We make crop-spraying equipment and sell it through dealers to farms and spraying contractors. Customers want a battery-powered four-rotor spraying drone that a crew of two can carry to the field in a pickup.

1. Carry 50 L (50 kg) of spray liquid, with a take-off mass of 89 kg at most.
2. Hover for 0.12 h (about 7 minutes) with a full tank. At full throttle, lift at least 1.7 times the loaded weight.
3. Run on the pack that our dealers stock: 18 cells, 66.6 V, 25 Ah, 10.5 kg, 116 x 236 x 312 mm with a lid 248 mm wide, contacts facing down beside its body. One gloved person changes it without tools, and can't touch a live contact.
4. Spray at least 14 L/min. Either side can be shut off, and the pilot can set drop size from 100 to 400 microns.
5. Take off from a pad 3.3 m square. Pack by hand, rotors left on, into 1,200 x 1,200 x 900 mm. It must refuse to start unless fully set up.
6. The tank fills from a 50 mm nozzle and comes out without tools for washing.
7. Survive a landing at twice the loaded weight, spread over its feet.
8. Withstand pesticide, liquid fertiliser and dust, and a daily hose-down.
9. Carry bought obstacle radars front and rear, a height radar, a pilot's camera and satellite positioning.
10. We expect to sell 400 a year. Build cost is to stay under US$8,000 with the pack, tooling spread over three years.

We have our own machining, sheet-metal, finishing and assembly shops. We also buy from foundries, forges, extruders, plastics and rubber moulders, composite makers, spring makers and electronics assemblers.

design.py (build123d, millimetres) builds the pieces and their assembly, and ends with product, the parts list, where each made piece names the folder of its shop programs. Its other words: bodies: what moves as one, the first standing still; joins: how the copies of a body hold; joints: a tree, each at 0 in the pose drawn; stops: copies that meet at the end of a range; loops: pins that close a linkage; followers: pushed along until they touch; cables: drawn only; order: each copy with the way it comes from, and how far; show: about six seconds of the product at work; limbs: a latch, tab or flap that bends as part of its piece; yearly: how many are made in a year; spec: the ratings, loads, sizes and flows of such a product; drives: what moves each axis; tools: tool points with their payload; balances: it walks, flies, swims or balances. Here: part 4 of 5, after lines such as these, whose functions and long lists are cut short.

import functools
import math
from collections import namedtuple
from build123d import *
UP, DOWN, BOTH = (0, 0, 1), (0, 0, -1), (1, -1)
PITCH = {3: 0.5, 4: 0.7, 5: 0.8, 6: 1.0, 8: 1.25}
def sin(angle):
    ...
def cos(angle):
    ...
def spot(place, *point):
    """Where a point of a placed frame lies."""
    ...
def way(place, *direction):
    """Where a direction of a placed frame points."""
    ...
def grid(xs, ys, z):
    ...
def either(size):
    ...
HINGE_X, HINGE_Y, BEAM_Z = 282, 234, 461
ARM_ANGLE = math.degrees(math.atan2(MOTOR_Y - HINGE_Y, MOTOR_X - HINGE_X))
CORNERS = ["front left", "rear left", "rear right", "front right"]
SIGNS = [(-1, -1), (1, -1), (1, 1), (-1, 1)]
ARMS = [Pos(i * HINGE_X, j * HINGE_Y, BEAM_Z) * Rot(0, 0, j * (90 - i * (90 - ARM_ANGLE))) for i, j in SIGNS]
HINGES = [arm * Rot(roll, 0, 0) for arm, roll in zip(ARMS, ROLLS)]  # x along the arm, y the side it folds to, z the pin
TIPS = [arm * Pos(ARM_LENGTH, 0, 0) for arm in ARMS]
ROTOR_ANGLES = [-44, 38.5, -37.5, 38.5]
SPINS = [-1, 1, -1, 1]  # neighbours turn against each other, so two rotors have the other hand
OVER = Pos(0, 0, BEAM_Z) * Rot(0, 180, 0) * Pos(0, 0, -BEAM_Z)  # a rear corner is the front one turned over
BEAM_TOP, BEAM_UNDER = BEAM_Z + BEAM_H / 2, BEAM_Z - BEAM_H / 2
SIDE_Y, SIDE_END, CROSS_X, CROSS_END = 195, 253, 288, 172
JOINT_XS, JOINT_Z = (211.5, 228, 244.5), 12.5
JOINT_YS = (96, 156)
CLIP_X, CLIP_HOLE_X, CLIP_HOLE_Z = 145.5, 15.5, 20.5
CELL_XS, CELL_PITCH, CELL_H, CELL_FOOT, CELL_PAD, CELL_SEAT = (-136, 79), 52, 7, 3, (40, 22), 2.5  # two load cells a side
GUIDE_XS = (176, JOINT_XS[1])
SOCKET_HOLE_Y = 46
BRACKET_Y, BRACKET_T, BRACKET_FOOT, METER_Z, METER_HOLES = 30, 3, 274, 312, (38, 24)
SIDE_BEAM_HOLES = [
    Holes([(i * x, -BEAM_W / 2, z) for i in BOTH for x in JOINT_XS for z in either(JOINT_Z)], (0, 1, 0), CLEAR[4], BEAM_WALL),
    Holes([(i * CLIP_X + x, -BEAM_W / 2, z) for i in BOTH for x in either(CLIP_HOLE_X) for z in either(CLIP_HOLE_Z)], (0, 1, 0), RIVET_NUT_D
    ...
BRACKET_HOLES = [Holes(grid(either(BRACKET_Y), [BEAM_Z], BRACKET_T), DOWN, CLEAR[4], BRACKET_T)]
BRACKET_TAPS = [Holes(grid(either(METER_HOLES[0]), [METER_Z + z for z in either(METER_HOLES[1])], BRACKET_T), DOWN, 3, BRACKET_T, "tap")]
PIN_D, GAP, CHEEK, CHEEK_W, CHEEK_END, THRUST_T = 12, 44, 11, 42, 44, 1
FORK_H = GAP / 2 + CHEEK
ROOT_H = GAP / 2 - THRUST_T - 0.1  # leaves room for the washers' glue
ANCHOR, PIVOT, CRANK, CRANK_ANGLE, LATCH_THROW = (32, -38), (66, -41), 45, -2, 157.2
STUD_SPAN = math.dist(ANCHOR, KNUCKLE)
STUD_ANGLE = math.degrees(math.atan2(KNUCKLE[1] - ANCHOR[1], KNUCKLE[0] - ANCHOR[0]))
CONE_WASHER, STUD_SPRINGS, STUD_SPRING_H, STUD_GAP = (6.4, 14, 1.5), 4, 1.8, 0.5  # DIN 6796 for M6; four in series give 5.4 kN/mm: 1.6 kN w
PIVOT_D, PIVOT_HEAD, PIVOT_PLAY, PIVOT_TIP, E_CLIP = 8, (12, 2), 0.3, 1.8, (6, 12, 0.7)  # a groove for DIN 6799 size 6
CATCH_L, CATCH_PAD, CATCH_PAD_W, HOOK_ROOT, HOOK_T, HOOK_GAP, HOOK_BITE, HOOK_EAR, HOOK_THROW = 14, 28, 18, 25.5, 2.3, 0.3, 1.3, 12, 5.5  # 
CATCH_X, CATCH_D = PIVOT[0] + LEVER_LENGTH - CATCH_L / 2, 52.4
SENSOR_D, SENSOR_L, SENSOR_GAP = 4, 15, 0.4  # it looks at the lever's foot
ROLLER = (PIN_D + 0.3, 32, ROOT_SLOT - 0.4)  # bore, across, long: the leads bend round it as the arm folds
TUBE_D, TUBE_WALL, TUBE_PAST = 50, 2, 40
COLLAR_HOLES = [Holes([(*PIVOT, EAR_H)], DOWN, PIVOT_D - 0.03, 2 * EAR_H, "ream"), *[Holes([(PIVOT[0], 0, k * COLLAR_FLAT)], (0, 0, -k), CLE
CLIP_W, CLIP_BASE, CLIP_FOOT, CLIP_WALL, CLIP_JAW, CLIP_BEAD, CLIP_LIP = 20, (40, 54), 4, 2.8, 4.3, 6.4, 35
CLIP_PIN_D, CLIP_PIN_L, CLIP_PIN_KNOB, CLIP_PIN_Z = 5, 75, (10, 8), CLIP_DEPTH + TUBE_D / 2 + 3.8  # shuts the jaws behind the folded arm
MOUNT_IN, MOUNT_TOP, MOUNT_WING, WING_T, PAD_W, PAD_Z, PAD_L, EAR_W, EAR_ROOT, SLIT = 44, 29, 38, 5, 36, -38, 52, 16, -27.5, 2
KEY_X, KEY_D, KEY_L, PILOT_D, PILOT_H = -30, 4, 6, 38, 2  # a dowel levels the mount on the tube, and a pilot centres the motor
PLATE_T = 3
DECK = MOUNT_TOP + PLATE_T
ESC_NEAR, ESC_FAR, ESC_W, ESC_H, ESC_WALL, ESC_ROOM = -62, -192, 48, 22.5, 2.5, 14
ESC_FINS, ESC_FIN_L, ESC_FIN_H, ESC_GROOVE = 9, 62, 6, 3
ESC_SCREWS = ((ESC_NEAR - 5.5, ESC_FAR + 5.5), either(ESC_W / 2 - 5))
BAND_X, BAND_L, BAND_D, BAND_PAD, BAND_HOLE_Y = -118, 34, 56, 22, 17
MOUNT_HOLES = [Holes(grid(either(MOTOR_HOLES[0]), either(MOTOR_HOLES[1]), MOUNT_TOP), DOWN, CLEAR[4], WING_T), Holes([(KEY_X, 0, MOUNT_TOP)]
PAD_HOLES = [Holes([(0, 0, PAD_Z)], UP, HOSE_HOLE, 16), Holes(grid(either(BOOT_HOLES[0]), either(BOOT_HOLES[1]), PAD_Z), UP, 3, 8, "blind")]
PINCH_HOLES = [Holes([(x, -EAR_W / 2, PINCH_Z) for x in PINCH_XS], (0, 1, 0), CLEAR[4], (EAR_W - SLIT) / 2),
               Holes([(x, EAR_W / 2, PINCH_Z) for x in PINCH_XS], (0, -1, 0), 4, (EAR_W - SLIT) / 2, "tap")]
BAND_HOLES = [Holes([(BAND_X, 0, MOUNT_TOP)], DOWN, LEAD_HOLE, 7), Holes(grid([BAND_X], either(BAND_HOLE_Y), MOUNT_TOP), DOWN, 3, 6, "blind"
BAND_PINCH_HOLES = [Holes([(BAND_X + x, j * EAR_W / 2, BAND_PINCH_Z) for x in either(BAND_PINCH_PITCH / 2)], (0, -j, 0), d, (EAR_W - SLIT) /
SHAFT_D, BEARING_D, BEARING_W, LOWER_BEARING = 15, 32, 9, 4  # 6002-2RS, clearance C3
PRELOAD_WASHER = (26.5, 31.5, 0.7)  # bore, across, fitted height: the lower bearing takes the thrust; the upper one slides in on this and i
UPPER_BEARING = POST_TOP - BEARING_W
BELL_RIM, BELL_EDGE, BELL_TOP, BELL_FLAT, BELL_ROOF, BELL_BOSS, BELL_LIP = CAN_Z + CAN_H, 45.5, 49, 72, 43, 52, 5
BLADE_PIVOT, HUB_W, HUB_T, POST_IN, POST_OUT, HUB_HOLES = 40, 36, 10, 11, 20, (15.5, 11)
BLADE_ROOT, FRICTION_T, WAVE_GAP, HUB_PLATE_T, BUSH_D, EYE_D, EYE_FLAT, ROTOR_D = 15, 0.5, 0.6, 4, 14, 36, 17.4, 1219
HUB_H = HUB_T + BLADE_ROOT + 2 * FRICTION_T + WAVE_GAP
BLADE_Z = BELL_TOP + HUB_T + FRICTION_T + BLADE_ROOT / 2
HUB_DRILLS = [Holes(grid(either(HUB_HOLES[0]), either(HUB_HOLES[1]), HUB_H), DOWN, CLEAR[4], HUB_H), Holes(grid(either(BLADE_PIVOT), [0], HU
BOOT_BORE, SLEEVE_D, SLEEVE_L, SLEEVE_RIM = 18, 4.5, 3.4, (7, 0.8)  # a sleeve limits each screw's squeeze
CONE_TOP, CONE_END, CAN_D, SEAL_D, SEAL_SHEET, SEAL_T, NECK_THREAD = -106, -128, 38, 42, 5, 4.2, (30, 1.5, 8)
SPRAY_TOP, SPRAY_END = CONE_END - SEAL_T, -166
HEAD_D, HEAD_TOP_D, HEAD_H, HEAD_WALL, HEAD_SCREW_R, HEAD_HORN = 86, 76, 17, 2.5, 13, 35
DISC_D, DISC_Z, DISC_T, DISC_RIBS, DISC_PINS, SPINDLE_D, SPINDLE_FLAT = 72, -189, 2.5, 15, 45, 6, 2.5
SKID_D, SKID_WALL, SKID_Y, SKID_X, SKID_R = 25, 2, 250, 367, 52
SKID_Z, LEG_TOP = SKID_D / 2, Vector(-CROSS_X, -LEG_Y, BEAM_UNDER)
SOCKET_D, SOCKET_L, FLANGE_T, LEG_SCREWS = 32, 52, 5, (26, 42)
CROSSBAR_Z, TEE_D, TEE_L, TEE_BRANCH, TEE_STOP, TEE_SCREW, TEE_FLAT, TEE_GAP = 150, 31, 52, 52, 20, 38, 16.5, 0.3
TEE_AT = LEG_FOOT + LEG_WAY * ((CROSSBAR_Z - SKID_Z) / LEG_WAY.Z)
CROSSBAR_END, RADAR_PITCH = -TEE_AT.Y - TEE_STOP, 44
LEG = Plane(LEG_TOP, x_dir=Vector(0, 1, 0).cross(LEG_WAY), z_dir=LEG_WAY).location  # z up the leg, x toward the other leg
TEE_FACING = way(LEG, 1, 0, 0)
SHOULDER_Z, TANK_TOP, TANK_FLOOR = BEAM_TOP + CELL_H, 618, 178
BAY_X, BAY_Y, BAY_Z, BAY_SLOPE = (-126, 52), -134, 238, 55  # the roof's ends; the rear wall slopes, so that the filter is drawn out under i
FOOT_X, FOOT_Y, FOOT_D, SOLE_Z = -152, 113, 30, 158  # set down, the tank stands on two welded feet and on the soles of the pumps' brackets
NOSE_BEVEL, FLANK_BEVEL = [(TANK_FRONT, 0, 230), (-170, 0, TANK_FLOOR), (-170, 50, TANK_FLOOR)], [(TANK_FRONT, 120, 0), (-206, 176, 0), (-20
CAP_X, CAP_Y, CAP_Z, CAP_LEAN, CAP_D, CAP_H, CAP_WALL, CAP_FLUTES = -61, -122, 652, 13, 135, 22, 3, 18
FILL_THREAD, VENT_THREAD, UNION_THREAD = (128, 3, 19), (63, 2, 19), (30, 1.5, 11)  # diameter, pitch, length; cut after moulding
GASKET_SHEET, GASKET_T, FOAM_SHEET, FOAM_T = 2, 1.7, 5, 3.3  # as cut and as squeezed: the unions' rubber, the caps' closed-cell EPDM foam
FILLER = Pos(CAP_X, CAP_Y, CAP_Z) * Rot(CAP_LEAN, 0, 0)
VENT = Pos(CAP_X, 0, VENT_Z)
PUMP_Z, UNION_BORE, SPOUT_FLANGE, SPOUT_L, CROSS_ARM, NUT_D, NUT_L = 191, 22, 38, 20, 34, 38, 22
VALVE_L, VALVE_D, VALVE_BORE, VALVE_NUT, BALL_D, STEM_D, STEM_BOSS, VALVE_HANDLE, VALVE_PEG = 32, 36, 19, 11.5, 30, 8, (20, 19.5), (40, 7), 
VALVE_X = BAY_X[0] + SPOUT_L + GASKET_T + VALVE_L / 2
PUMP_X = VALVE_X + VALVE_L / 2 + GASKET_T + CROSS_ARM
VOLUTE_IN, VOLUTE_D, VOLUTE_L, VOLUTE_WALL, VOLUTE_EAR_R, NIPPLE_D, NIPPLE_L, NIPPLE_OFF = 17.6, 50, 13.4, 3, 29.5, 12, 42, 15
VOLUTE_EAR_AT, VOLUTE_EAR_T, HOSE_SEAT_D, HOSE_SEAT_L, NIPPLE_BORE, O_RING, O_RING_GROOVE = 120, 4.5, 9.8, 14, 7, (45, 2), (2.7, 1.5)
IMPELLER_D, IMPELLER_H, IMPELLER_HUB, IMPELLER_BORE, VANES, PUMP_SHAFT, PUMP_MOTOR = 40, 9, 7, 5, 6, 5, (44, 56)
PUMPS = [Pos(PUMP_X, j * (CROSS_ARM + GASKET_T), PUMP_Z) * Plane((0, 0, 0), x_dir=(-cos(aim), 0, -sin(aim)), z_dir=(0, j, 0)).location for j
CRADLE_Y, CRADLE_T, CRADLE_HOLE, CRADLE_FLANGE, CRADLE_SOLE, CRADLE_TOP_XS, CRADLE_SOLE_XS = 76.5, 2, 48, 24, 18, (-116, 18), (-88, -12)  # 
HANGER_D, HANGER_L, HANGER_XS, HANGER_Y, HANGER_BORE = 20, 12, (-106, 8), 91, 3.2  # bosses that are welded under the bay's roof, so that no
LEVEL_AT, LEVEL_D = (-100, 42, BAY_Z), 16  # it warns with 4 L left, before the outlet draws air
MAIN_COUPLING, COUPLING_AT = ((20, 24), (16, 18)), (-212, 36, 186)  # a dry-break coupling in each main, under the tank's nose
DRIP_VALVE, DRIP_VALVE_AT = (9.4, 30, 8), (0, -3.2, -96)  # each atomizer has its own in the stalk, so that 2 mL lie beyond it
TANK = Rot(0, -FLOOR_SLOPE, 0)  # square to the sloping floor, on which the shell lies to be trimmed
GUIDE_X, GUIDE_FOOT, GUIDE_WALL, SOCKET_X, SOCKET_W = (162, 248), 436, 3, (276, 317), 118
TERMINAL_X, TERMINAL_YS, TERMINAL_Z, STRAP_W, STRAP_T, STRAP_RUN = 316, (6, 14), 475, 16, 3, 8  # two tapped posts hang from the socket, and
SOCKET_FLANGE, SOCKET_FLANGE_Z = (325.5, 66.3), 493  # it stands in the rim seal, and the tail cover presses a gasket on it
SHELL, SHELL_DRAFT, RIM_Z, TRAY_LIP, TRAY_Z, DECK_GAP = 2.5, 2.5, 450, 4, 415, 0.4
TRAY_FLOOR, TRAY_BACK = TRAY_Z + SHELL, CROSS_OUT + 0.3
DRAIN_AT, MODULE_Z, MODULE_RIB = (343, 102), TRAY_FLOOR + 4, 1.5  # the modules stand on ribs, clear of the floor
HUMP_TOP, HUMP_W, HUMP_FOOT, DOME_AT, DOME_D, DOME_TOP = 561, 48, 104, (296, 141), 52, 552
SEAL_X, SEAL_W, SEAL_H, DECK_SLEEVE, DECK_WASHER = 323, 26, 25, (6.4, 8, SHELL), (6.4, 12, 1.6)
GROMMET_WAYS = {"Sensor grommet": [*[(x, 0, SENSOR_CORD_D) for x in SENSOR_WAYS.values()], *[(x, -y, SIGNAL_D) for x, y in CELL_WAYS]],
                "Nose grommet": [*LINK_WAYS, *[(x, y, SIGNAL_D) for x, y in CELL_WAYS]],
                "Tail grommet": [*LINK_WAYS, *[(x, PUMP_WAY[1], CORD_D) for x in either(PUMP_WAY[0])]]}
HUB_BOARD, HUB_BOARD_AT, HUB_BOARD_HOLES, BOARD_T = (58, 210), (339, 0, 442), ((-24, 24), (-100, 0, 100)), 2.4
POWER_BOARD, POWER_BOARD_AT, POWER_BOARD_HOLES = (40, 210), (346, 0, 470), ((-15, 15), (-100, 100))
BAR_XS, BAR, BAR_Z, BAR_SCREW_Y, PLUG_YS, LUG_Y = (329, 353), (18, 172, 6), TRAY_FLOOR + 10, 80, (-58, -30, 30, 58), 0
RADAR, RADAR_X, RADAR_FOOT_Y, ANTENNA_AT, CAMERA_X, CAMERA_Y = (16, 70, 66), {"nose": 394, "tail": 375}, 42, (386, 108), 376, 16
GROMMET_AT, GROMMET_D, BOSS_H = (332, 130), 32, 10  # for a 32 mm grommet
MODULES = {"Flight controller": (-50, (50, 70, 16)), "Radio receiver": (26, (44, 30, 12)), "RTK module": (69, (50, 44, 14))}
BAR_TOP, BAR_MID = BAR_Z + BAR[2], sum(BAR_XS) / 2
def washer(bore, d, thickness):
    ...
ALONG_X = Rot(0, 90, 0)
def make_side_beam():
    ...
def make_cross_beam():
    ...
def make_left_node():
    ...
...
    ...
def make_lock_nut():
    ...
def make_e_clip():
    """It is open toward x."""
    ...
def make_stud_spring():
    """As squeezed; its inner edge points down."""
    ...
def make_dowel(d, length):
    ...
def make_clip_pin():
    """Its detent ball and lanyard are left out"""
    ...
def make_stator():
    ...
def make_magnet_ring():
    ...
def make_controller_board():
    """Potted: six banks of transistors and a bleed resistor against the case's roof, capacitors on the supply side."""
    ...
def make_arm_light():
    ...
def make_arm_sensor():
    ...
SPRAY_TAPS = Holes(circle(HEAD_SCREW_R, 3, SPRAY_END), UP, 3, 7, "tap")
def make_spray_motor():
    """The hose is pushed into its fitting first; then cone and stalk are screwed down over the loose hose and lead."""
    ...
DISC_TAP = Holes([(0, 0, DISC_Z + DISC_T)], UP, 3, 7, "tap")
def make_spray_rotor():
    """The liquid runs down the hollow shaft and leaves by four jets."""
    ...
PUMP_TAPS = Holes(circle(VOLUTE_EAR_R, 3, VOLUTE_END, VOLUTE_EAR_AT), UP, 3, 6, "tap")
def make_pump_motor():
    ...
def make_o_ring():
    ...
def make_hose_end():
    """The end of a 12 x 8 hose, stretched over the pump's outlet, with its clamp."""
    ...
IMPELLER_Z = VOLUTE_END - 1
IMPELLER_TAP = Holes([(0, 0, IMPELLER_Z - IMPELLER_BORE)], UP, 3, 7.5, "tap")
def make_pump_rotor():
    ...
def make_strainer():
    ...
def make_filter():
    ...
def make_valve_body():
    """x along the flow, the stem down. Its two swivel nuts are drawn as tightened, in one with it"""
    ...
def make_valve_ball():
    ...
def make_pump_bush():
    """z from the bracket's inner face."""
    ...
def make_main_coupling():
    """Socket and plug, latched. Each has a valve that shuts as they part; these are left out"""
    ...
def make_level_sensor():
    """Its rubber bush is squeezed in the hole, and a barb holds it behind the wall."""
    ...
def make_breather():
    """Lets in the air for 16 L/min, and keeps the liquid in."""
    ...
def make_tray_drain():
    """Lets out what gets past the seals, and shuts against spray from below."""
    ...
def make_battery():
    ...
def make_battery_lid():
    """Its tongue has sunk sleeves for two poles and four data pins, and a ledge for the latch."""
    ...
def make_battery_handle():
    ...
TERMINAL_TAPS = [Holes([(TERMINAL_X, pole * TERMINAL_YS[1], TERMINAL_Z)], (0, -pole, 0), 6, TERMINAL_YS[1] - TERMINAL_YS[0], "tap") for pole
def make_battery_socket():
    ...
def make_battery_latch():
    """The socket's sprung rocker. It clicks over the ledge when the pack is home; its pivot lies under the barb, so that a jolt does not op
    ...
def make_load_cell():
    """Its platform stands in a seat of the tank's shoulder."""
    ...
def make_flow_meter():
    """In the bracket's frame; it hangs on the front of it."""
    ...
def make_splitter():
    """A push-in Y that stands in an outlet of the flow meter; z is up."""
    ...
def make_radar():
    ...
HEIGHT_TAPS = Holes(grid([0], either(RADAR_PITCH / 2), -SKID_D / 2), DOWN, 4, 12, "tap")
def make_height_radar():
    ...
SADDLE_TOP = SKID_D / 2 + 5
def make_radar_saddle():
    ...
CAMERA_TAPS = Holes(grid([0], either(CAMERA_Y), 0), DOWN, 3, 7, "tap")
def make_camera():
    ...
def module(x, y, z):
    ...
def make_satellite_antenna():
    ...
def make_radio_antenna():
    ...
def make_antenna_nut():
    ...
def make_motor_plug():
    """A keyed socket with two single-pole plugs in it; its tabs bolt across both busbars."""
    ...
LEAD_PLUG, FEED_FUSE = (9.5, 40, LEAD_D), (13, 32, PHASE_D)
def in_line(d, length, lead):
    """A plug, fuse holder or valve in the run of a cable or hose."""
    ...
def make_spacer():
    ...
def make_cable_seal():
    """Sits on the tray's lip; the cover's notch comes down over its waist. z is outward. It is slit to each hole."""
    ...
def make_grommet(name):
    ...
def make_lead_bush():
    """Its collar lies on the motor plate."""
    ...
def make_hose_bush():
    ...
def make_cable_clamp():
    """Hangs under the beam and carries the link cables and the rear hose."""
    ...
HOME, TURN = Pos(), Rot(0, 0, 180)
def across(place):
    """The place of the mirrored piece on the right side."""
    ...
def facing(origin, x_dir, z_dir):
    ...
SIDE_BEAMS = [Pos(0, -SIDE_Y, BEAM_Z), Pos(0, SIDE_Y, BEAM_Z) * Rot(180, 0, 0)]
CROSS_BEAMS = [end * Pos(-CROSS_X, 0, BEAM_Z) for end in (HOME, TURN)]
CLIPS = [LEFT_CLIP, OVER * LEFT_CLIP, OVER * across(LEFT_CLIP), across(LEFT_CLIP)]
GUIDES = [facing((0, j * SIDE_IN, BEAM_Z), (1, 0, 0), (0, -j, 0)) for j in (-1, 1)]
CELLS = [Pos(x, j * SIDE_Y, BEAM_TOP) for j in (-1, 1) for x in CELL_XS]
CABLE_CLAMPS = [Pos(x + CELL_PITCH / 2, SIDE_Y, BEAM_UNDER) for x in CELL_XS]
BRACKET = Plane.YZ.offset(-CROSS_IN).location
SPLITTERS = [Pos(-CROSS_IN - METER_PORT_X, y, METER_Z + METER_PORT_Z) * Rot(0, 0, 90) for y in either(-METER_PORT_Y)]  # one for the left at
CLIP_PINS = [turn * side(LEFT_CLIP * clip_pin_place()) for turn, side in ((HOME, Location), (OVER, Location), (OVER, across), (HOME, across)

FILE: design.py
CATCHES = [hinge * Pos(CATCH_X, 0, 0) * Rot(0, 90 + 180 * (k % 2), 0) for k, hinge in enumerate(HINGES)]  # each has its hook on top
SENSORS = [catch * Pos(0, SENSOR_GAP - CATCH_PAD, 0) * Rot(-90, 0, 0) for catch in CATCHES]
GROMMETS = [Pos(i * GROMMET_AT[0], j * GROMMET_AT[1], TRAY_Z) for i, j in ((-1, -1), (-1, 1), (1, 1))]
LEAD_PLUGS = {(j, pole): Pos(-GROMMET_AT[0] - 6 + 16 * j - 6 * pole, j * 80, 490) * Rot(90 * j, 0, 0) for j in (-1, 1) for pole in (-1, 1)}  # z runs away from the arm
LEGS = [LEG, TURN * across(LEG), TURN * LEG, across(LEG)]
TEES = [facing(spot(leg, 0, 0, -(LEG_TOP - TEE_AT).length), way(leg, *UP), way(leg, *UP).cross(Vector(0, -j, 0))) for leg, (i, j) in zip(LEGS, SIGNS)]
CROSSBARS = [end * Pos(TEE_AT.X, 0, CROSSBAR_Z) for end in (HOME, TURN)]
CROSSBAR_SEATS = [Vector(0, j * (CROSSBAR_END + TEE_STOP - inward), 0) for j in (-1, 1) for inward in (0, TEE_SCREW)]
DECK_SEATS = [(i * CROSS_X, j * y, DECK_TOP) for i, j in SIGNS for y in JOINT_YS]
ENDS = {"nose": TURN, "tail": HOME}
SEALS = [facing((i * SEAL_X, j * 170, TRAY_TOP), (-j, 0, 0), (0, j, 0)) for i, j in SIGNS]
RADARS = [end * Pos(RADAR_X[name], 0, TRAY_FLOOR + BOSS_H) for name, end in ENDS.items()]
FUSE_HOLDER = Pos(BAR_XS[0] - 3, -50, BAR_TOP + 28) * Rot(90, 0, 0)
LUGS = [Pos(x, LUG_Y, BAR_TOP + STRAP_T) for x in BAR_XS]  # where each link is bolted; z is outward
TERMINALS = [facing((TERMINAL_X, pole * STRAP_FACE, TERMINAL_Z), (1, 0, 0), (0, pole, 0)) for pole in POLES]
SPOUT = Pos(BAY_X[0], 0, PUMP_Z) * ALONG_X
VALVE, MANIFOLD = Pos(VALVE_X, 0, PUMP_Z), Pos(PUMP_X, 0, PUMP_Z)
UNIONS = [MANIFOLD * Plane(port * (CROSS_ARM + GASKET_T / 2), z_dir=port).location for port in PORTS] + [SPOUT * Pos(0, 0, SPOUT_L + GASKET_T / 2)]
FILTER_CAP = UNIONS[0] * Pos(0, 0, GASKET_T / 2 + CAP_WALL)
HANGING = Rot(180, 0, 0)
LEVEL_SENSOR = Pos(LEVEL_AT) * HANGING
HANGERS = [Pos(x, y, BAY_Z) * HANGING for y in either(-HANGER_Y) for x in HANGER_XS]
COUPLINGS = [facing((COUPLING_AT[0], j * COUPLING_AT[1], COUPLING_AT[2]), (0, 1, 0), Vector(NOSE_BEVEL[0]) - Vector(NOSE_BEVEL[1])) for j in (-1, 1)]  # z runs away from the pump
PIVOTS = [hinge * Pos(*PIVOT) * Rot(0, 0, 90) * side for hinge in HINGES for side in (HOME, HANGING)]
STUDS = [hinge * Pos(*ANCHOR) * Rot(0, 0, STUD_ANGLE) for hinge in HINGES]
PINS = [hinge * Rot(180 * (k % 2), 0, 0) for k, hinge in enumerate(HINGES)]  # each goes in from above
MOTORS = [tip * Pos(0, 0, DECK) for tip in TIPS]
ROTORS = [Pos(motor.position) * Rot(0, 0, angle) for motor, angle in zip(MOTORS, ROTOR_ANGLES)]
HUBS = [rotor * Pos(0, 0, BELL_TOP) for rotor in ROTORS]
BLADES = [[rotor * Rot(0, 0, turn) * Pos(BLADE_PIVOT, 0, BLADE_Z) for turn in (0, 180)] for rotor in ROTORS]
BOOTS = [tip * Pos(0, 0, PAD_Z) for tip in TIPS]
SPRAYS = [Pos(boot.position) * Rot(0, 0, HEAD_HORN) for boot in BOOTS]
DRIP_VALVES = [boot * Pos(DRIP_VALVE_AT) for boot in BOOTS]


def each(places, piece):
    return [place * piece for place in places]


def shifted(points, along, by):
    return [Vector(p) - Vector(along) * by for p in points]


if __name__ == "__main__":
    assembly = Compound(children=[
        *each(SIDE_BEAMS, make_side_beam()),  # Side beam
        *each(CROSS_BEAMS, make_cross_beam()),  # Cross beam
        *each([ARMS[0], OVER * ARMS[0]], make_left_node()),  # Left node
        *each([OVER * ARMS[3], ARMS[3]], make_right_node()),  # Right node
        *screws("Beam screw", *[(beam, SIDE_BEAM_HOLES[0].points, (0, 1, 0)) for beam in SIDE_BEAMS]),  # Beam screw
        *seated(make_rivet_nut(), *[(clip, grid(either(CLIP_HOLE_X), either(CLIP_HOLE_Z), 0), DOWN) for clip in CLIPS]),  # Clip nut
        *seated(make_rivet_nut(), *[(guide, grid(GUIDE_XS[:1], either(JOINT_Z), 0), DOWN) for guide in GUIDES]),  # Guide nut
        *seated(make_rivet_nut(), *[(cell, grid(either(CELL_PITCH / 2), [0], 0), DOWN) for cell in CELLS]),  # Cell nut
        *seated(make_rivet_nut(), *[(clamp, [(0, 0, 0)], UP) for clamp in CABLE_CLAMPS]),  # Clamp nut
        *seated(make_rivet_nut(), (BRACKET, grid(either(BRACKET_Y), [BEAM_Z], 0), DOWN)),  # Bracket nut
        *seated(make_rivet_nut(), (HOME, grid([CROSS_X], either(SOCKET_HOLE_Y), BEAM_TOP), DOWN)),  # Socket nut
        *seated(make_rivet_nut(-0.3), *[(leg, [(SKID_D / 2, 0, -z) for z in LEG_SCREWS], (-1, 0, 0)) for leg in LEGS]),  # Leg nut
        *each(SENSORS, make_arm_sensor()),  # Arm sensor
        *each(CLIPS[:2], make_left_clip()),  # Left clip
        *each(CLIPS[2:], make_right_clip()),  # Right clip
        *each(CLIP_PINS, make_clip_pin()),  # Clip pin
        *screws("Clip screw", *[(clip, grid(either(CLIP_HOLE_X), either(CLIP_HOLE_Z), CLIP_FOOT), DOWN) for clip in CLIPS]),  # Clip screw
        GUIDES[0] * make_left_guide(),  # Left guide-1
        GUIDES[1] * make_right_guide(),  # Right guide-1
        *screws("Guide screw", *[(guide, grid(GUIDE_XS, either(JOINT_Z), GUIDE_WALL), DOWN) for guide in GUIDES]),  # Guide screw
        *each(CELLS, make_load_cell()),  # Load cell
        *screws("Cell screw", *[(cell, grid(either(CELL_PITCH / 2), [0], CELL_FOOT), DOWN) for cell in CELLS]),  # Cell screw
        *each(CABLE_CLAMPS, make_cable_clamp()),  # Cable clamp
        *screws("Clamp screw", *[(clamp, [(0, 0, -1.5)], UP) for clamp in CABLE_CLAMPS]),  # Clamp screw
        BRACKET * make_meter_bracket(),  # Meter bracket-1
        *screws("Bracket screw", (BRACKET, BRACKET_HOLES[0].points, DOWN)),  # Bracket screw
        BRACKET * make_flow_meter(),  # Flow meter-1
        *screws("Meter screw", (BRACKET, shifted(BRACKET_TAPS[0].points, UP, BRACKET_T + 3), UP)),  # Meter screw
        *each(SPLITTERS, make_splitter()),  # Hose splitter
        *each([HOME, TURN], make_skid()),  # Skid
        *each(TEES, make_tee_shell()),  # Tee shell
        *each([tee * Rot(180, 0, 0) for tee in TEES], make_tee_cap()),  # Tee cap
        *each(CROSSBARS, make_crossbar()),  # Crossbar
        *each(LEGS[0::2], make_left_leg_mount()),  # Left leg mount
        *each(LEGS[1::2], make_right_leg_mount()),  # Right leg mount
        *screws("Leg screw", *[(leg, [(TEE_FLAT, 0, -z) for z in LEG_SCREWS], (-1, 0, 0)) for leg in LEGS]),  # Leg screw
        *screws("Crossbar screw", *[(bar, shifted(CROSSBAR_SEATS, TEE_FACING, TEE_FLAT), TEE_FACING) for bar in CROSSBARS]),  # Crossbar screw
        *each([bar * Plane(p + TEE_FACING * TEE_FLAT, z_dir=TEE_FACING).location for bar in CROSSBARS for p in CROSSBAR_SEATS], make_lock_nut()),  # Crossbar nut
        CROSSBARS[0] * make_height_radar(),  # Height radar-1
        CROSSBARS[0] * make_radar_saddle(),  # Radar saddle-1
        *screws("Height radar screw", (CROSSBARS[0], grid([0], either(RADAR_PITCH / 2), SADDLE_TOP), DOWN)),  # Height radar screw
        *screws("Gear screw", (HOME, [(i * CROSS_X, j * y, BEAM_UNDER - FLANGE_T) for i, j in SIGNS for y in JOINT_YS], UP)),  # Gear screw
        TURN * make_nose_tray(),  # Nose tray-1
        make_tail_tray(),  # Tail tray-1
        TURN * make_nose_seal(),  # Nose seal-1
        make_tail_seal(),  # Tail seal-1
        *each([end * Pos(p) for end in ENDS.values() for p in drains(TRAY_FLOOR)], make_tray_drain()),  # Tray drain
        *each([Pos(p) for p in shifted(DECK_SEATS, UP, SHELL)], washer(*DECK_SLEEVE)),  # Deck sleeve
        *each([Pos(p) for p in DECK_SEATS], washer(*DECK_WASHER)),  # Deck washer
        *screws("Deck screw", (HOME, shifted(DECK_SEATS, DOWN, DECK_WASHER[2]), DOWN)),  # Deck screw
        GROMMETS[0] * make_grommet("Sensor grommet"),  # Sensor grommet-1
        GROMMETS[1] * make_grommet("Nose grommet"),  # Nose grommet-1
        GROMMETS[2] * make_grommet("Tail grommet"),  # Tail grommet-1
        *each(LEAD_PLUGS.values(), in_line(*LEAD_PLUG)),  # Lead plug
        FUSE_HOLDER * in_line(*FEED_FUSE),  # Feed fuse-1
        *each(SEALS, make_cable_seal()),  # Cable seal
        *each(RADARS, make_radar()),  # Obstacle radar
        *screws("Radar screw", *[(radar, grid([0], either(RADAR_FOOT_Y), 2.5), DOWN) for radar in RADARS]),  # Radar screw
        TURN * Pos(HUB_BOARD_AT[0], MODULES["Flight controller"][0], MODULE_Z) * module(*MODULES["Flight controller"][1]),  # Flight controller-1
        TURN * Pos(HUB_BOARD_AT[0], MODULES["Radio receiver"][0], MODULE_Z) * module(*MODULES["Radio receiver"][1]),  # Radio receiver-1
        TURN * Pos(HUB_BOARD_AT[0], MODULES["RTK module"][0], MODULE_Z) * module(*MODULES["RTK module"][1]),  # RTK module-1
        TURN * Pos(CAMERA_X, 0, TRAY_Z) * make_camera(),  # Camera-1
        *screws("Camera screw", (TURN, grid([CAMERA_X], either(CAMERA_Y), TRAY_FLOOR), DOWN)),  # Camera screw
        *each([TURN * Pos(ANTENNA_AT[0], y, TRAY_Z) for y in either(ANTENNA_AT[1])], make_radio_antenna()),  # Radio antenna
        *each([TURN * Pos(ANTENNA_AT[0], y, TRAY_FLOOR) for y in either(ANTENNA_AT[1])], make_antenna_nut()),  # Antenna nut
        TURN * Pos(HUB_BOARD_AT) * make_hub_board(),  # Hub board-1
        *screws("Hub board screw", (TURN, board_holes(HUB_BOARD_AT, HUB_BOARD_HOLES, HUB_BOARD_AT[2] + BOARD_T), DOWN)),  # Hub board screw
        *each([Pos(x, 0, BAR_Z) for x in BAR_XS], make_busbar()),  # Busbar
        *screws("Busbar screw", (HOME, grid(BAR_XS, either(BAR_SCREW_Y), BAR_TOP), DOWN)),  # Busbar screw
        *each([Pos(BAR_MID, y, BAR_TOP) for y in PLUG_YS], make_motor_plug()),  # Motor plug
        *screws("Plug screw", (HOME, grid(BAR_XS, PLUG_YS, BAR_TOP + 3), DOWN)),  # Plug screw
        Pos(BAR_XS[0], LUG_Y, BAR_TOP) * make_plus_link(),  # Plus link-1
        Pos(BAR_XS[1], LUG_Y, BAR_TOP) * make_minus_link(),  # Minus link-1
        *each(LUGS + TERMINALS, washer(*CONE_WASHER)),  # Link washer
        *screws("Lug screw", *[(lug, [(0, 0, CONE_WASHER[2])], DOWN) for lug in LUGS]),  # Lug screw
        *screws("Terminal screw", *[(terminal, [(0, 0, CONE_WASHER[2])], DOWN) for terminal in TERMINALS]),  # Terminal screw
        *each([Pos(p) for p in board_holes(POWER_BOARD_AT, POWER_BOARD_HOLES, POWER_BOARD_AT[2])], make_spacer()),  # Board spacer
        Pos(POWER_BOARD_AT) * make_power_board(),  # Power board-1
        *screws("Power board screw", (HOME, board_holes(POWER_BOARD_AT, POWER_BOARD_HOLES, POWER_BOARD_AT[2] + BOARD_T), DOWN)),  # Power board screw
        make_battery_socket(),  # Battery socket-1
        make_battery_latch(),  # Battery latch-1
        Pos(0, 0, SOCKET_FLANGE_Z) * make_socket_gasket(),  # Socket gasket-1
        *screws("Socket screw", (HOME, grid([CROSS_X], either(SOCKET_HOLE_Y), BEAM_TOP + 7), DOWN)),  # Socket screw
        TURN * make_nose_cover(),  # Nose cover-1
        make_tail_cover(),  # Tail cover-1
        *each([TURN * Pos(DOME_AT[0], y, DOME_TOP - SHELL) for y in either(DOME_AT[1])], make_satellite_antenna()),  # Satellite antenna
        *screws("Cover screw", *[(end, pillars(HOUSINGS[name], HOUSINGS[name].pillar_z - SHELL), UP) for name, end in ENDS.items()]),  # Cover screw
        make_battery(),  # Battery-1
        make_battery_lid(),  # Battery lid-1
        make_battery_handle(),  # Battery handle-1
        TANK * make_tank(),  # Tank-1

        FILLER * make_filler_neck(),  # Filler neck-1
        FILLER * make_strainer(),  # Strainer-1
        FILLER * Pos(0, 0, -CAP_WALL - (FOAM_T + FOAM_SHEET) / 2) * make_filler_gasket(),  # Filler gasket-1
        FILLER * make_filler_cap(),  # Filler cap-1
        VENT * make_vent_neck(),  # Vent neck-1
        VENT * Pos(0, 0, -CAP_WALL - (FOAM_T + FOAM_SHEET) / 2) * make_vent_gasket(),  # Vent gasket-1
        VENT * make_vent_cap(),  # Vent cap-1
        VENT * make_breather(),  # Breather-1
        LEVEL_SENSOR * make_level_sensor(),  # Level sensor-1
        SPOUT * make_outlet_spout(),  # Outlet spout-1
        *each([Pos(FOOT_X, y, TANK_FLOOR) * HANGING for y in either(FOOT_Y)], make_tank_foot()),  # Tank foot
        *each(HANGERS, make_tank_boss()),  # Tank boss
        make_left_pump_bracket(),  # Left pump bracket-1
        make_right_pump_bracket(),  # Right pump bracket-1
        *screws("Boss screw", *[(hanger, [(0, 0, HANGER_L + CRADLE_T)], DOWN) for hanger in HANGERS]),  # Boss screw
        *each([facing((PUMP_X, j * CRADLE_Y, PUMP_Z), (1, 0, 0), (0, j, 0)) for j in (-1, 1)], make_pump_bush()),  # Pump bush
        VALVE * make_valve_body(),  # Tank valve-1
        VALVE * make_valve_ball(),  # Valve ball-1
        *each(COUPLINGS, make_main_coupling()),  # Main coupling
        MANIFOLD * make_manifold(),  # Manifold-1
        MANIFOLD * Pos(-CROSS_ARM, 0, 0) * ALONG_X * make_filter(),  # Outlet filter-1
        *each([union * Pos(0, 0, -GASKET_SHEET / 2) for union in UNIONS], make_union_gasket()),  # Union gasket
        *each([union * Pos(0, 0, -NUT_L / 2) for union in UNIONS[1::2]], make_ring_nut()),  # Ring nut
        FILTER_CAP * make_filter_cap(),  # Filter cap-1
        *each(PUMPS, make_pump_body()),  # Pump body
        *each(PUMPS, make_pump_motor()),  # Pump motor
        *each(PUMPS, make_pump_rotor()),  # Pump rotor
        *each([pump * Pos(0, 0, IMPELLER_Z) for pump in PUMPS], make_impeller()),  # Impeller
        *screws("Impeller screw", *[(pump, [(0, 0, IMPELLER_Z - IMPELLER_HUB)], UP) for pump in PUMPS]),  # Impeller screw
        *each([pump * Pos(0, 0, VOLUTE_END + O_RING_GROOVE[1] / 2) for pump in PUMPS], make_o_ring()),  # Pump O-ring
        *each([pump * Pos(NIPPLE_L, NIPPLE_OFF, NIPPLE_Z) * ALONG_X for pump in PUMPS], make_hose_end()),  # Hose end
        *screws("Pump screw", *[(pump, shifted(PUMP_TAPS.points, UP, VOLUTE_EAR_T), UP) for pump in PUMPS]),  # Pump screw
        *each(HINGES, make_arm_root()),  # Arm root
        *each(ARMS, make_arm_tube()),  # Arm tube
        *each(HINGES, make_latch_collar()),  # Latch collar
        *screws("Collar screw", *[(hinge, row.points, row.way) for hinge in HINGES for row in COLLAR_HOLES[1:]]),  # Collar screw
        *each([hinge * Pos(0, 0, z) for hinge in HINGES for z in (ROOT_H, -ROOT_H - THRUST_T)], make_thrust_washer()),  # Thrust washer
        *each([hinge * Pos(0, 0, -ROLLER[2] / 2) for hinge in HINGES], make_cable_roller()),  # Cable roller
        *each(CATCHES, make_lever_catch()),  # Lever catch
        *each(PINS, make_hinge_pin()),  # Hinge pin
        *each([pin * Pos(0, 0, -FORK_H - LARGE_WASHER[2]) for pin in PINS], washer(*LARGE_WASHER)),  # Pin washer
        *screws("Pin screw", *[(pin, [(0, 0, -FORK_H - LARGE_WASHER[2])], UP) for pin in PINS]),  # Pin screw
        *each(HINGES, make_latch_lever()),  # Latch lever
        *each(PIVOTS, make_pivot_pin()),  # Pivot pin
        *each([pivot * Pos(0, 0, PIVOT_GROOVE[1] - E_CLIP[2]) for pivot in PIVOTS], make_e_clip()),  # Pivot clip
        *each(STUDS, make_anchor_pin()),  # Anchor pin
        *each([stud * Pos(STUD_SPAN, 0, 0) for stud in STUDS], make_knuckle_pin()),  # Knuckle pin
        *each([stud * ALONG_X * Rot(0, 0, 90) for stud in STUDS], make_latch_stud()),  # Latch stud
        *each([stud * ALONG_X * Pos(0, 0, SPRING_SEAT + (n + 0.5) * STUD_SPRING_H) * Rot(180 * n, 0, 0) for stud in STUDS for n in range(STUD_SPRINGS)], make_stud_spring()),  # Stud spring
        *screws("Stud screw", *[(stud, [(SPRING_SEAT + STUD_SPRINGS * STUD_SPRING_H, 0, 0)], (-1, 0, 0)) for stud in STUDS]),  # Stud screw
        *each(TIPS, make_motor_mount()),  # Motor mount
        *each([tip * Pos(KEY_X, 0, MOUNT_TOP - KEY_L) for tip in TIPS], make_dowel(KEY_D, KEY_L)),  # Mount dowel
        *screws("Pinch screw", *[(tip, PINCH_HOLES[0].points, (0, 1, 0)) for tip in TIPS]),  # Pinch screw
        *each(TIPS, make_controller_band()),  # Controller band
        *screws("Band pinch screw", *[(tip, BAND_PINCH_HOLES[0].points, (0, 1, 0)) for tip in TIPS]),  # Band pinch screw
        *each(TIPS, make_motor_plate()),  # Motor plate
        *screws("Band screw", *[(tip, shifted(BAND_HOLES[1].points, DOWN, PLATE_T), DOWN) for tip in TIPS]),  # Band screw
        *each([tip * Pos(BAND_X, 0, DECK) for tip in TIPS], make_lead_bush()),  # Lead bush
        *each(BOOTS, make_hose_bush()),  # Hose bush
        *each(TIPS, make_controller_board()),  # Controller board
        *each(TIPS, make_controller_case()),  # Controller case
        *screws("Case screw", *[(tip, grid(*ESC_SCREWS, DECK + ESC_H - ESC_FIN_H), DOWN) for tip in TIPS]),  # Case screw
        *each([tip * Pos(TUBE_PAST, 0, 0) * ALONG_X for tip in TIPS], make_arm_light()),  # Arm light
        *each(MOTORS, make_motor_base()),  # Motor base
        *screws("Motor screw", *[(tip, shifted(MOUNT_HOLES[0].points, UP, WING_T), UP) for tip in TIPS]),  # Motor screw
        *each(MOTORS, make_stator()),  # Stator
        *each([motor * Pos(0, 0, z) for motor in MOTORS for z in (LOWER_BEARING, UPPER_BEARING)], washer(21, BEARING_D, BEARING_W)),  # Bearing outer ring
        *each([motor * Pos(0, 0, z) for motor in MOTORS for z in (LOWER_BEARING, UPPER_BEARING)], washer(SHAFT_D, 20.4, BEARING_W)),  # Bearing inner ring
        *each([motor * Pos(0, 0, LOWER_BEARING + BEARING_W) for motor in MOTORS], make_bearing_spacer()),  # Bearing spacer
        *each([motor * Pos(0, 0, UPPER_BEARING - PRELOAD_WASHER[2]) for motor in MOTORS], washer(*PRELOAD_WASHER)),  # Preload washer
        *each(ROTORS, make_motor_shaft()),  # Motor shaft
        *each([motor * Pos(0, 0, LOWER_BEARING - LARGE_WASHER[2]) for motor in MOTORS], washer(*LARGE_WASHER)),  # Shaft washer
        *screws("Shaft screw", *[(motor, [(0, 0, LOWER_BEARING - LARGE_WASHER[2])], UP) for motor in MOTORS]),  # Shaft screw
        *each(ROTORS, make_motor_bell()),  # Motor bell
        *each(ROTORS, make_magnet_ring()),  # Magnet ring
        *each(HUBS, make_rotor_hub()),  # Rotor hub
        *each([hub * Pos(0, 0, HUB_H) for hub in HUBS], make_hub_plate()),  # Hub plate
        *screws("Hub screw", *[(hub, shifted(HUB_DRILLS[0].points, DOWN, HUB_PLATE_T), DOWN) for hub in HUBS]),  # Hub screw
        *each(BLADES[0] + BLADES[2], make_cw_spar()),  # CW spar
        *each(BLADES[1] + BLADES[3], make_ccw_spar()),  # CCW spar
        *each(BLADES[0] + BLADES[2], make_cw_blade()),  # CW blade
        *each(BLADES[1] + BLADES[3], make_ccw_blade()),  # CCW blade
        *each([blade * Pos(0, 0, -BLADE_ROOT / 2 - FRICTION_T) for pair in BLADES for blade in pair], make_blade_bush()),  # Blade bush
        *each([blade * Pos(0, 0, z) for pair in BLADES for blade in pair for z in (-BLADE_ROOT / 2 - FRICTION_T, BLADE_ROOT / 2)], make_friction_washer()),  # Friction washer
        *each([blade * Pos(0, 0, BLADE_ROOT / 2 + FRICTION_T) for pair in BLADES for blade in pair], washer(*BLADE_SPRING)),  # Blade spring
        *screws("Blade bolt", *[(hub, grid(either(BLADE_PIVOT), [0], HUB_H + HUB_PLATE_T), DOWN) for hub in HUBS]),  # Blade bolt
        *each(BOOTS, make_boot()),  # Boot
        *seated(make_boot_sleeve(), *[(tip, shifted(PAD_HOLES[1].points, UP, SLEEVE_L), UP) for tip in TIPS]),  # Boot sleeve
        *screws("Boot screw", *[(tip, shifted(PAD_HOLES[1].points, UP, SLEEVE_L + SLEEVE_RIM[1]), UP) for tip in TIPS]),  # Boot screw
        *each(BOOTS, make_stalk()),  # Stalk
        *each(DRIP_VALVES, in_line(*DRIP_VALVE)),  # Anti-drip valve
        *each(BOOTS, make_atomizer_cone()),  # Atomizer cone
        *each([boot * Pos(0, 0, CONE_END - (SEAL_T + SEAL_SHEET) / 2) for boot in BOOTS], make_atomizer_seal()),  # Atomizer seal
        *each(SPRAYS, make_spray_motor()),  # Atomizer motor
        *each(SPRAYS, make_spray_rotor()),  # Atomizer rotor
        *each([spray * Pos(0, 0, SPRAY_END) for spray in SPRAYS], make_atomizer_head()),  # Atomizer head
        *screws("Head screw", *[(spray, shifted(SPRAY_TAPS.points, UP, HEAD_WALL), UP) for spray in SPRAYS]),  # Head screw
        *each([spray * Pos(0, 0, DISC_Z) for spray in SPRAYS], make_spray_disc()),  # Spray disc
        *screws("Disc screw", *[(spray, [(0, 0, DISC_Z)], UP) for spray in SPRAYS]),  # Disc screw
    ])


# ---- The product
def made(name, material, finish, **more):
    return {name: {"folder": name.lower().replace(" ", "_"), "material": material, "finish": finish, **more}}


def bought(name, what, finish, material=None, grams=None, **more):
    return {name: {"bought": what, "finish": finish, **({"material": material, "grams": grams} if material else {}), **more}}


def thread(male, d, pitch, z0, z1):
    return {"male": male, "d": d, "pitch": pitch, "from": [0, 0, z0], "to": [0, 0, z1]}


def tapped(row):
    return [{"male": False, "d": row.d, "pitch": PITCH[row.d], "from": list(p), "to": list(Vector(p) + Vector(row.way) * row.depth)} for p in row.points]


AL, AL_HARD, AL_SHEET, CAST, INOX = "aluminium 6061-T6", "aluminium 7075-T6", "aluminium 5052-H32", "aluminium A356", "stainless steel 303"
HARD_INOX, NYLON, POM, EPDM = "stainless steel 420", "PA6-GF30", "acetal (POM)", "rubber EPDM"
BLACK, PAINTED, CHARCOAL, DARK, GREY, WHITE = "#2b2b29 anodised", "#2b2b29 paint", "#3f3f3f plastic", "#232323 plastic", "#8b8c8e plastic", "#f4f1ec plastic"
FLAKE, INSULATED = "#2b2b29 zinc flake", "#e8801c paint"
BALL_VALVE = "PP ball valve DN20 with friction seats and two swivel nuts M30 x 1.5"
RIVET_NUTS = {"Clip nut": ["Side beam-1"] * 8 + ["Side beam-2"] * 8, "Guide nut": ["Side beam-1"] * 2 + ["Side beam-2"] * 2, "Cell nut": ["Side beam-1"] * 4 + ["Side beam-2"] * 4,
              "Clamp nut": ["Side beam-2"] * 2, "Bracket nut": ["Cross beam-1"] * 2, "Socket nut": ["Cross beam-2"] * 2, "Leg nut": ["Skid-1"] * 4 + ["Skid-2"] * 4}  # the tube that each is set in
# The castings are heat treated to T6 before they are drilled
# The thread of the pump body, and the outer one of the ring nut, are cut left-hand
PIECES = {
    **made("Side beam", AL, BLACK), **made("Cross beam", AL, BLACK), **made("Left node", CAST, PAINTED), **made("Right node", CAST, PAINTED),
    **made("Left clip", NYLON, DARK), **made("Right clip", NYLON, DARK), **made("Left guide", NYLON, CHARCOAL), **made("Right guide", NYLON, CHARCOAL),
    **made("Meter bracket", AL_SHEET, BLACK), **made("Skid", AL, BLACK), **made("Crossbar", AL, BLACK), **made("Tee shell", NYLON, DARK), **made("Tee cap", NYLON, DARK),
    **made("Left leg mount", CAST, PAINTED), **made("Right leg mount", CAST, PAINTED),
    **made("Nose tray", "ASA", GREY), **made("Tail tray", "ASA", GREY), **made("Nose cover", "ASA", GREY), **made("Tail cover", "ASA", GREY),
    **made("Hub board", "FR4", "green plastic"), **made("Power board", "FR4", "green plastic"), **made("Busbar", "copper", INSULATED), **made("Socket gasket", "foam", "black rubber"),
    **made("Tank", "HDPE", WHITE),
    **made("Filler neck", "HDPE", WHITE, threads=[thread(True, *FILL_THREAD[:2], NECK_TOP, NECK_TOP - FILL_THREAD[2])]),
    **made("Vent neck", "HDPE", WHITE, threads=[thread(True, *VENT_THREAD[:2], NECK_TOP, NECK_TOP - VENT_THREAD[2])]),
    **made("Filler cap", "PP", DARK, threads=[thread(False, *FILL_THREAD[:2], -CAP_WALL, -CAP_H)]),
    **made("Vent cap", "PP", DARK, threads=[thread(False, *VENT_THREAD[:2], -CAP_WALL, -CAP_H)]),
    **made("Filler gasket", "foam", "black rubber"), **made("Vent gasket", "foam", "black rubber"), **made("Union gasket", EPDM, "black rubber"),
    **made("Outlet spout", "HDPE", WHITE, threads=[thread(True, *UNION_THREAD[:2], SPOUT_L, SPOUT_L - UNION_THREAD[2])]),
    **made("Manifold", "PP", DARK, threads=[{**thread(True, *UNION_THREAD[:2], 0, 0), "from": list(p * CROSS_ARM), "to": list(p * (CROSS_ARM - UNION_THREAD[2]))} for p in PORTS]),
    **made("Ring nut", "PP", DARK, threads=[thread(False, *UNION_THREAD[:2], mouth, NUT_L / 2) for mouth in (0, NUT_L)]),
    **made("Filter cap", "PP", DARK, threads=[thread(False, *UNION_THREAD[:2], -CAP_WALL, -15)]),
    **made("Pump body", "PP-GF30", DARK, threads=[thread(True, *UNION_THREAD[:2], 0, UNION_THREAD[2])]), **made("Impeller", POM, "white plastic"),
    **made("Arm root", AL_HARD, BLACK), **made("Latch collar", AL_HARD, BLACK), **made("Latch lever", AL_HARD, "#4a342a anodised"), **made("Latch stud", HARD_INOX, "stainless steel"),
    **made("Anchor pin", HARD_INOX, "stainless steel"), **made("Knuckle pin", HARD_INOX, "stainless steel"), **made("Hinge pin", HARD_INOX, "stainless steel"),
    **made("Thrust washer", "PET", DARK), **made("Motor mount", AL, BLACK), **made("Controller band", AL, BLACK), **made("Motor plate", AL_SHEET, BLACK),
    **made("Controller case", AL, BLACK), **made("Motor base", AL, BLACK), **made("Motor bell", AL, BLACK), **made("Motor shaft", INOX, "stainless steel"),
    **made("Bearing spacer", AL, "aluminium"), **made("Rotor hub", AL_HARD, BLACK), **made("Hub plate", AL_HARD, BLACK),
    **made("CW blade", NYLON, CHARCOAL), **made("CCW blade", NYLON, CHARCOAL), **made("Blade bush", INOX, "stainless steel"), **made("Friction washer", "PET", DARK),
    **made("Boot", EPDM, "black rubber"), **made("Stalk", AL, BLACK),
    **made("Atomizer cone", AL, BLACK, threads=[thread(True, *NECK_THREAD[:2], SPRAY_TOP, SPRAY_TOP - NECK_THREAD[2])]),
    **made("Atomizer seal", "silicone", "#d9b01c plastic"), **made("Atomizer head", NYLON, DARK), **made("Spray disc", POM, DARK),
    **made("Lever catch", "PA6", DARK), **made("Cable roller", POM, DARK), **made("CW spar", NYLON, CHARCOAL), **made("CCW spar", NYLON, CHARCOAL),
    **made("Pivot pin", HARD_INOX, "stainless steel"), **made("Plus link", "copper", INSULATED), **made("Minus link", "copper", INSULATED),
    **made("Tank foot", "HDPE", WHITE), **made("Tank boss", "HDPE", WHITE), **made("Left pump bracket", AL_SHEET, BLACK), **made("Right pump bracket", AL_SHEET, BLACK),
    **{name: {"bought": f"{size} A4", "finish": "stainless steel"} if name in STAINLESS else {"bought": f"{size} 10.9", "finish": FLAKE} for name, size in SCREWS.items()},
    **{name: {"bought": "blind rivet nut M4, small head", "finish": "zinc steel", "material": "cold-heading steel C10C", "grams": 1, "threads": tapped(RIVET_NUT_TAP)} for name in RIVET_NUTS},
    **bought("Crossbar nut", "ISO10511 M4", FLAKE), **bought("Pivot clip", "DIN6799 6", "stainless steel"),
    **bought("Stud spring", "conical spring washer DIN 6796 for M6, 2 mm free", FLAKE, "spring steel", 1.4),
    **bought("Link washer", "conical spring washer DIN 6796 for M6, pressed flat", "stainless steel", "stainless spring steel 301", 1.4),
    **bought("Mount dowel", "ISO2338 4x6", "stainless steel"), **bought("Blade spring", "wave spring washer 15 x 28, 2 mm free, 100 N/mm", "stainless steel", "stainless steel 304", 1.2),
    **bought("Preload washer", "wave spring washer for 32 mm bearing seats, 2 mm free, 80 N", "steel", "spring steel", 0.6),
    **bought("Clip pin", "ball detent pin 5 x 75 with knob and lanyard", "stainless steel", "stainless steel 304", 13),
    **bought("Deck sleeve", "spacer for M6, 8 x 2.5", "stainless steel", "stainless steel 304", 0.4),
    **bought("Pump O-ring", "ORING 45x2", "black rubber"), **bought("Hose end", "12 x 8 hose's end with stainless hose clamp", "black rubber", EPDM, 3),
    **bought("Breather", "push-in two-way duckbill valve 8 mm", "black rubber", EPDM, 0.5), **bought("Boot sleeve", "flanged spacer for M3, 4.5 x 3.4", "stainless steel", "stainless steel 304", 0.4),
    **bought("Pin washer", "large washer ISO 7093 for M6, 18 x 1.6", "stainless steel", "stainless steel 304", 3),
    **bought("Shaft washer", "large washer ISO 7093 for M6, 18 x 1.6", "stainless steel", "stainless steel 304", 3),
    **bought("Deck washer", "sealing washer for M6, 12 x 1.6, with bonded EPDM face", "stainless steel", "stainless steel 304", 1),
    **{name: {"bought": "self-adhesive closed-cell EPDM foam tape 4 x 2", "finish": "black rubber", "material": "foam", "grams": 2} for name in ("Nose seal", "Tail seal")},
    **bought("Tray drain", "push-in duckbill drain valve 8 mm", "black rubber", EPDM, 0.5), **bought("Pump bush", "rubber grommet, bore 44, for a 48 mm hole in 2 mm sheet", "black rubber", EPDM, 4),
    **bought("Tank valve", BALL_VALVE, DARK, "PP", 35, threads=[{**thread(False, *UNION_THREAD[:2], 0, 0), "from": [i * (VALVE_L / 2 + VALVE_NUT), 0, 0], "to": [i * VALVE_L / 2, 0, 0]} for i in BOTH]),
    **bought("Valve ball", BALL_VALVE, DARK, "PP", 10), **bought("Main coupling", "dry-break coupling for 12 x 8 hose, both halves valved, FKM seals", DARK, "PP", 22),
    **bought("Anti-drip valve", "in-line anti-drip valve for 8 x 6 hose, opens at 0.1 bar, FKM seal", DARK, "PP", 2),
    **bought("Lead bush", "rubber cable bush 18 mm with collar", "black rubber", EPDM, 1), **bought("Hose bush", "rubber cable bush 18 mm", "black rubber", EPDM, 1),
    **bought("Bearing outer ring", "BEARING 6002", "steel"), **bought("Bearing inner ring", "BEARING 6002", "steel"),
    **bought("Arm tube", "carbon fibre tube 50 x 46, cut, chamfered and drilled", "#333333 paint", "carbon fibre", 335),
    **bought("Stator", "frameless outrunner motor 104 x 22, 60 rpm/V, 66 V, 3100 W, 9700 W peak", "copper", "electrical steel M270-35A", 900),
    **bought("Magnet ring", "frameless outrunner motor 104 x 22, 60 rpm/V, 66 V, 3100 W, 9700 W peak", PAINTED, "mild steel S235", 260),
    **bought("Controller board", "potted FOC speed controller 18S 80 A, 200 A peak, at most 0.5 mF with 1 kilohm bleed resistor, PWM input and serial telemetry", "green plastic", "FR4", 110),
    **bought("Arm light", "LED position light for 50 mm tube, 12 V 3 W", DARK, "PC", 35), **bought("Arm sensor", "inductive proximity switch 4 mm, 1 mm on any metal, 12 V", "stainless steel", "stainless steel 304", 1.4),
    **bought("Atomizer motor", "hollow-shaft atomizer motor with driver and push-in hose fitting, 66 V 500 W", BLACK, AL, 115,
             threads=[thread(False, *NECK_THREAD[:2], SPRAY_TOP, SPRAY_TOP - 9), *tapped(SPRAY_TAPS)]),
    **bought("Atomizer rotor", "hollow-shaft atomizer motor with driver and push-in hose fitting, 66 V 500 W", "stainless steel", "stainless steel 304", 30, threads=tapped(DISC_TAP)),
    **bought("Pump motor", "sealed brushless pump motor with driver, shaft seal and plug, 66 V 30 W", BLACK, AL, 190, threads=tapped(PUMP_TAPS)),
    **bought("Pump rotor", "sealed brushless pump motor with driver, shaft seal and plug, 66 V 30 W", "stainless steel", "stainless steel 304", 70, threads=tapped(IMPELLER_TAP)),
    **bought("Battery", "lithium battery 18S 66.6 V 25 Ah with protection, thermistor, CAN and switch", "#2e2e2b plastic", "PC", 9900),
    **bought("Battery lid", "lithium battery 18S 66.6 V 25 Ah with protection, thermistor, CAN and switch", GREY, "PC", 550),
    **bought("Battery handle", "lithium battery 18S 66.6 V 25 Ah with protection, thermistor, CAN and switch", CHARCOAL, "PC", 50),
    **bought("Battery socket", "battery socket with sprung latch, two floating poles with M6 copper posts and data contacts, 300 A, 600 A peak", DARK, "PBT-GF30 V0", 170,
             threads=[entry for row in TERMINAL_TAPS for entry in tapped(row)]),
    **bought("Battery latch", "battery socket with sprung latch, two floating poles with M6 copper posts and data contacts, 300 A, 600 A peak", "#7a4a30 anodised", AL, 15),
    **bought("Lead plug", "single-pole plug and socket 150 A, keyed by pole", "#e8801c plastic", "brass C360", 11),
    **bought("Feed fuse", "in-line holder with fuse 40 A, 125 V DC, breaks 10 kA", DARK, "PBT-GF30 V0", 12),
    **bought("Motor plug", "keyed motor connector 150 A with two single-pole plugs", "#e8801c plastic", "PBT-GF30 V0", 28),
    **bought("Board spacer", "hexagon spacer M3 with self-tapping stud", "brass", "brass C360", 8, threads=[thread(False, 3, 0.5, 0, -7), thread(True, 2.9, -1.3, -42.5, -50.5)]),
    **bought("Load cell", "flat platform load cell 50 kg", BLACK, AL, 24), **bought("Flow meter", "two-channel ultrasonic flow meter 12 V", DARK, "PP", 150),
    **bought("Hose splitter", "push-in Y, 12 mm stem to two 8 mm hoses", DARK, POM, 9),
    **bought("Level sensor", "push-in level sensor with rubber bush and plug, 12 V", "black rubber", EPDM, 8), **bought("Strainer", "filler strainer basket", "stainless steel", "stainless steel 304", 60),
    **bought("Outlet filter", "mesh filter sleeve", "stainless steel", "stainless steel 304", 8),
    **bought("Obstacle radar", "obstacle radar 77 GHz, 12 V 3 W", DARK, "PBT-GF30", 90),
    **bought("Height radar", "height radar 77 GHz for 25 mm tube, 12 V 3 W", DARK, "PBT-GF30", 120, threads=tapped(HEIGHT_TAPS)),
    **bought("Radar saddle", "saddle for 25 mm tube", DARK, "PA6", 14),
    **bought("Camera", "pilot's camera with Ethernet video, 12 V 3 W", DARK, "ABS", 60, threads=tapped(CAMERA_TAPS)),
    **bought("Flight controller", "flight controller with two CAN ports, 12 V 5 W", DARK, AL, 90), **bought("Radio receiver", "radio link for control and video, with Ethernet port, 12 V 4 W", DARK, AL, 30), **bought("RTK module", "RTK module 12 V 2 W", DARK, AL, 45),
    **bought("Satellite antenna", "GNSS antenna", DARK, "ABS", 20),
    **bought("Radio antenna", "2.4 GHz antenna with SMA bulkhead", DARK, "ABS", 18, threads=[thread(True, 6.35, 0.706, 0, 9)]),
    **bought("Antenna nut", "SMA bulkhead nut 1/4-36", "brass", "brass C360", 0.5, threads=[thread(False, 6.35, 0.706, 0, 2.5)]),
    **bought("Cable seal", "slit slide-in seal for five cables", "black rubber", EPDM, 6),
    **{name: {"bought": f"slit rubber grommet 32 mm for {len(ways)} cables", "finish": "black rubber", "material": EPDM, "grams": 5} for name, ways in GROMMET_WAYS.items()},
    **bought("Cable clamp", "nylon cable clamp 30 mm", DARK, "PA6", 3)}


def copies(name, *numbers):
    return [f"{name}-{n}" for n in numbers]


def run(name, count, first=1):
    return copies(name, *range(first, first + count))


def own(k, name, count=1):
    """The copies of a piece that belong to corner or pump k."""
    return run(name, count, k * count + 1)


def xyz(v):
    return [round(c, 4) for c in Vector(v)]


def hinge_joint(name, on, moves, place, **more):
    return {"name": name, "type": "hinge", "on": on, "moves": moves, "at": xyz(place.position), "axis": xyz(way(place, *UP)), **more}

NODES = ["Left node-1", "Left node-2", "Right node-1", "Right node-2"]
CLIP_COPIES = ["Left clip-1", "Left clip-2", "Right clip-1", "Right clip-2"]
LEG_MOUNTS = ["Left leg mount-1", "Right leg mount-1", "Left leg mount-2", "Right leg mount-2"]
BLADE_COPIES = [run("CW blade" if spin < 0 else "CCW blade", 2, k // 2 * 2 + 1) for k, spin in enumerate(SPINS)]
SPAR_COPIES = [[blade.replace("blade", "spar") for blade in pair] for pair in BLADE_COPIES]
SIDES = ["left", "right"]
ARM_PARTS = {"Arm root": 1, "Arm tube": 1, "Latch collar": 1, "Collar screw": 2, "Pivot pin": 2, "Pivot clip": 2, "Motor mount": 1, "Pinch screw": 2, "Controller band": 1, "Motor plate": 1,
             "Band screw": 2, "Lead bush": 1, "Hose bush": 1, "Controller board": 1, "Controller case": 1, "Case screw": 4, "Arm light": 1, "Motor base": 1, "Motor screw": 4, "Stator": 1, "Bearing outer ring": 2,
             "Boot": 1, "Boot sleeve": 4, "Boot screw": 4, "Stalk": 1, "Atomizer cone": 1, "Atomizer seal": 1, "Atomizer motor": 1, "Atomizer head": 1, "Head screw": 3,
             "Thrust washer": 2, "Lever catch": 1, "Arm sensor": 1, "Mount dowel": 1, "Preload washer": 1, "Band pinch screw": 2, "Anti-drip valve": 1}
ROTOR_PARTS = {"Magnet ring": 1, "Motor bell": 1, "Motor shaft": 1, "Bearing inner ring": 2, "Bearing spacer": 1, "Shaft washer": 1, "Shaft screw": 1, "Rotor hub": 1,
               "Hub plate": 1, "Hub screw": 4, "Blade bolt": 2, "Blade bush": 2, "Blade spring": 2, "Friction washer": 4}
LINKS = {"arm": ARM_PARTS, "rotor": ROTOR_PARTS, "lever": {"Latch lever": 1}, "stud": {"Latch stud": 1, "Anchor pin": 1, "Knuckle pin": 1, "Stud spring": STUD_SPRINGS, "Stud screw": 1},
         "disc": {"Atomizer rotor": 1, "Spray disc": 1, "Disc screw": 1}}
LOCKED = [("Blade bolt", 2, "Rotor hub"), ("Hub screw", 4, "Motor bell"), ("Shaft screw", 1, "Motor shaft"), ("Motor screw", 4, "Motor base"), ("Disc screw", 1, "Atomizer rotor"),
          ("Pin screw", 1, "Hinge pin"), ("Latch stud", 1, "Anchor pin"), ("Stud screw", 1, "Latch stud")]
POST_CORNER = Vector(POST_OUT - BLADE_PIVOT, HUB_W / 2)  # stops the blade's flank
BLADE_SWING = round(POST_CORNER.get_angle(Vector(1, 0)) - math.degrees(math.asin(EYE_D / 2 / POST_CORNER.length)), 1)
BLADE_STOWED, STOW_ASIDE, CLIP_PIN_OUT, VALVE_SHUT = 90, 15, CLIP_PIN_L + 2, 90


def released(k):
    """What is undone before a lever is lifted."""
    return {f"{CORNERS[k]} safety": HOOK_THROW, f"{CORNERS[k]} clip pin": CLIP_PIN_OUT}


def stowed(k):
    """Before an arm folds, its blades are laid along it, pointing a little away from the body."""
    (i, j), corner = SIGNS[k], CORNERS[k]
    inward = math.degrees(math.atan2(-j * sin(ARM_ANGLE), -i * cos(ARM_ANGLE))) + i * j * STOW_ASIDE
    return {f"{corner} rotor": round((inward - 90 - ROTOR_ANGLES[k]) % 360, 1), f"{corner} blade 1": BLADE_STOWED, f"{corner} blade 2": -BLADE_STOWED}


BODIES, JOINS, JOINTS, STOPS, LOOPS, LIMBS, FOLLOWERS, DRIVES = {"frame": []}, [], [], [], [], [], [], []
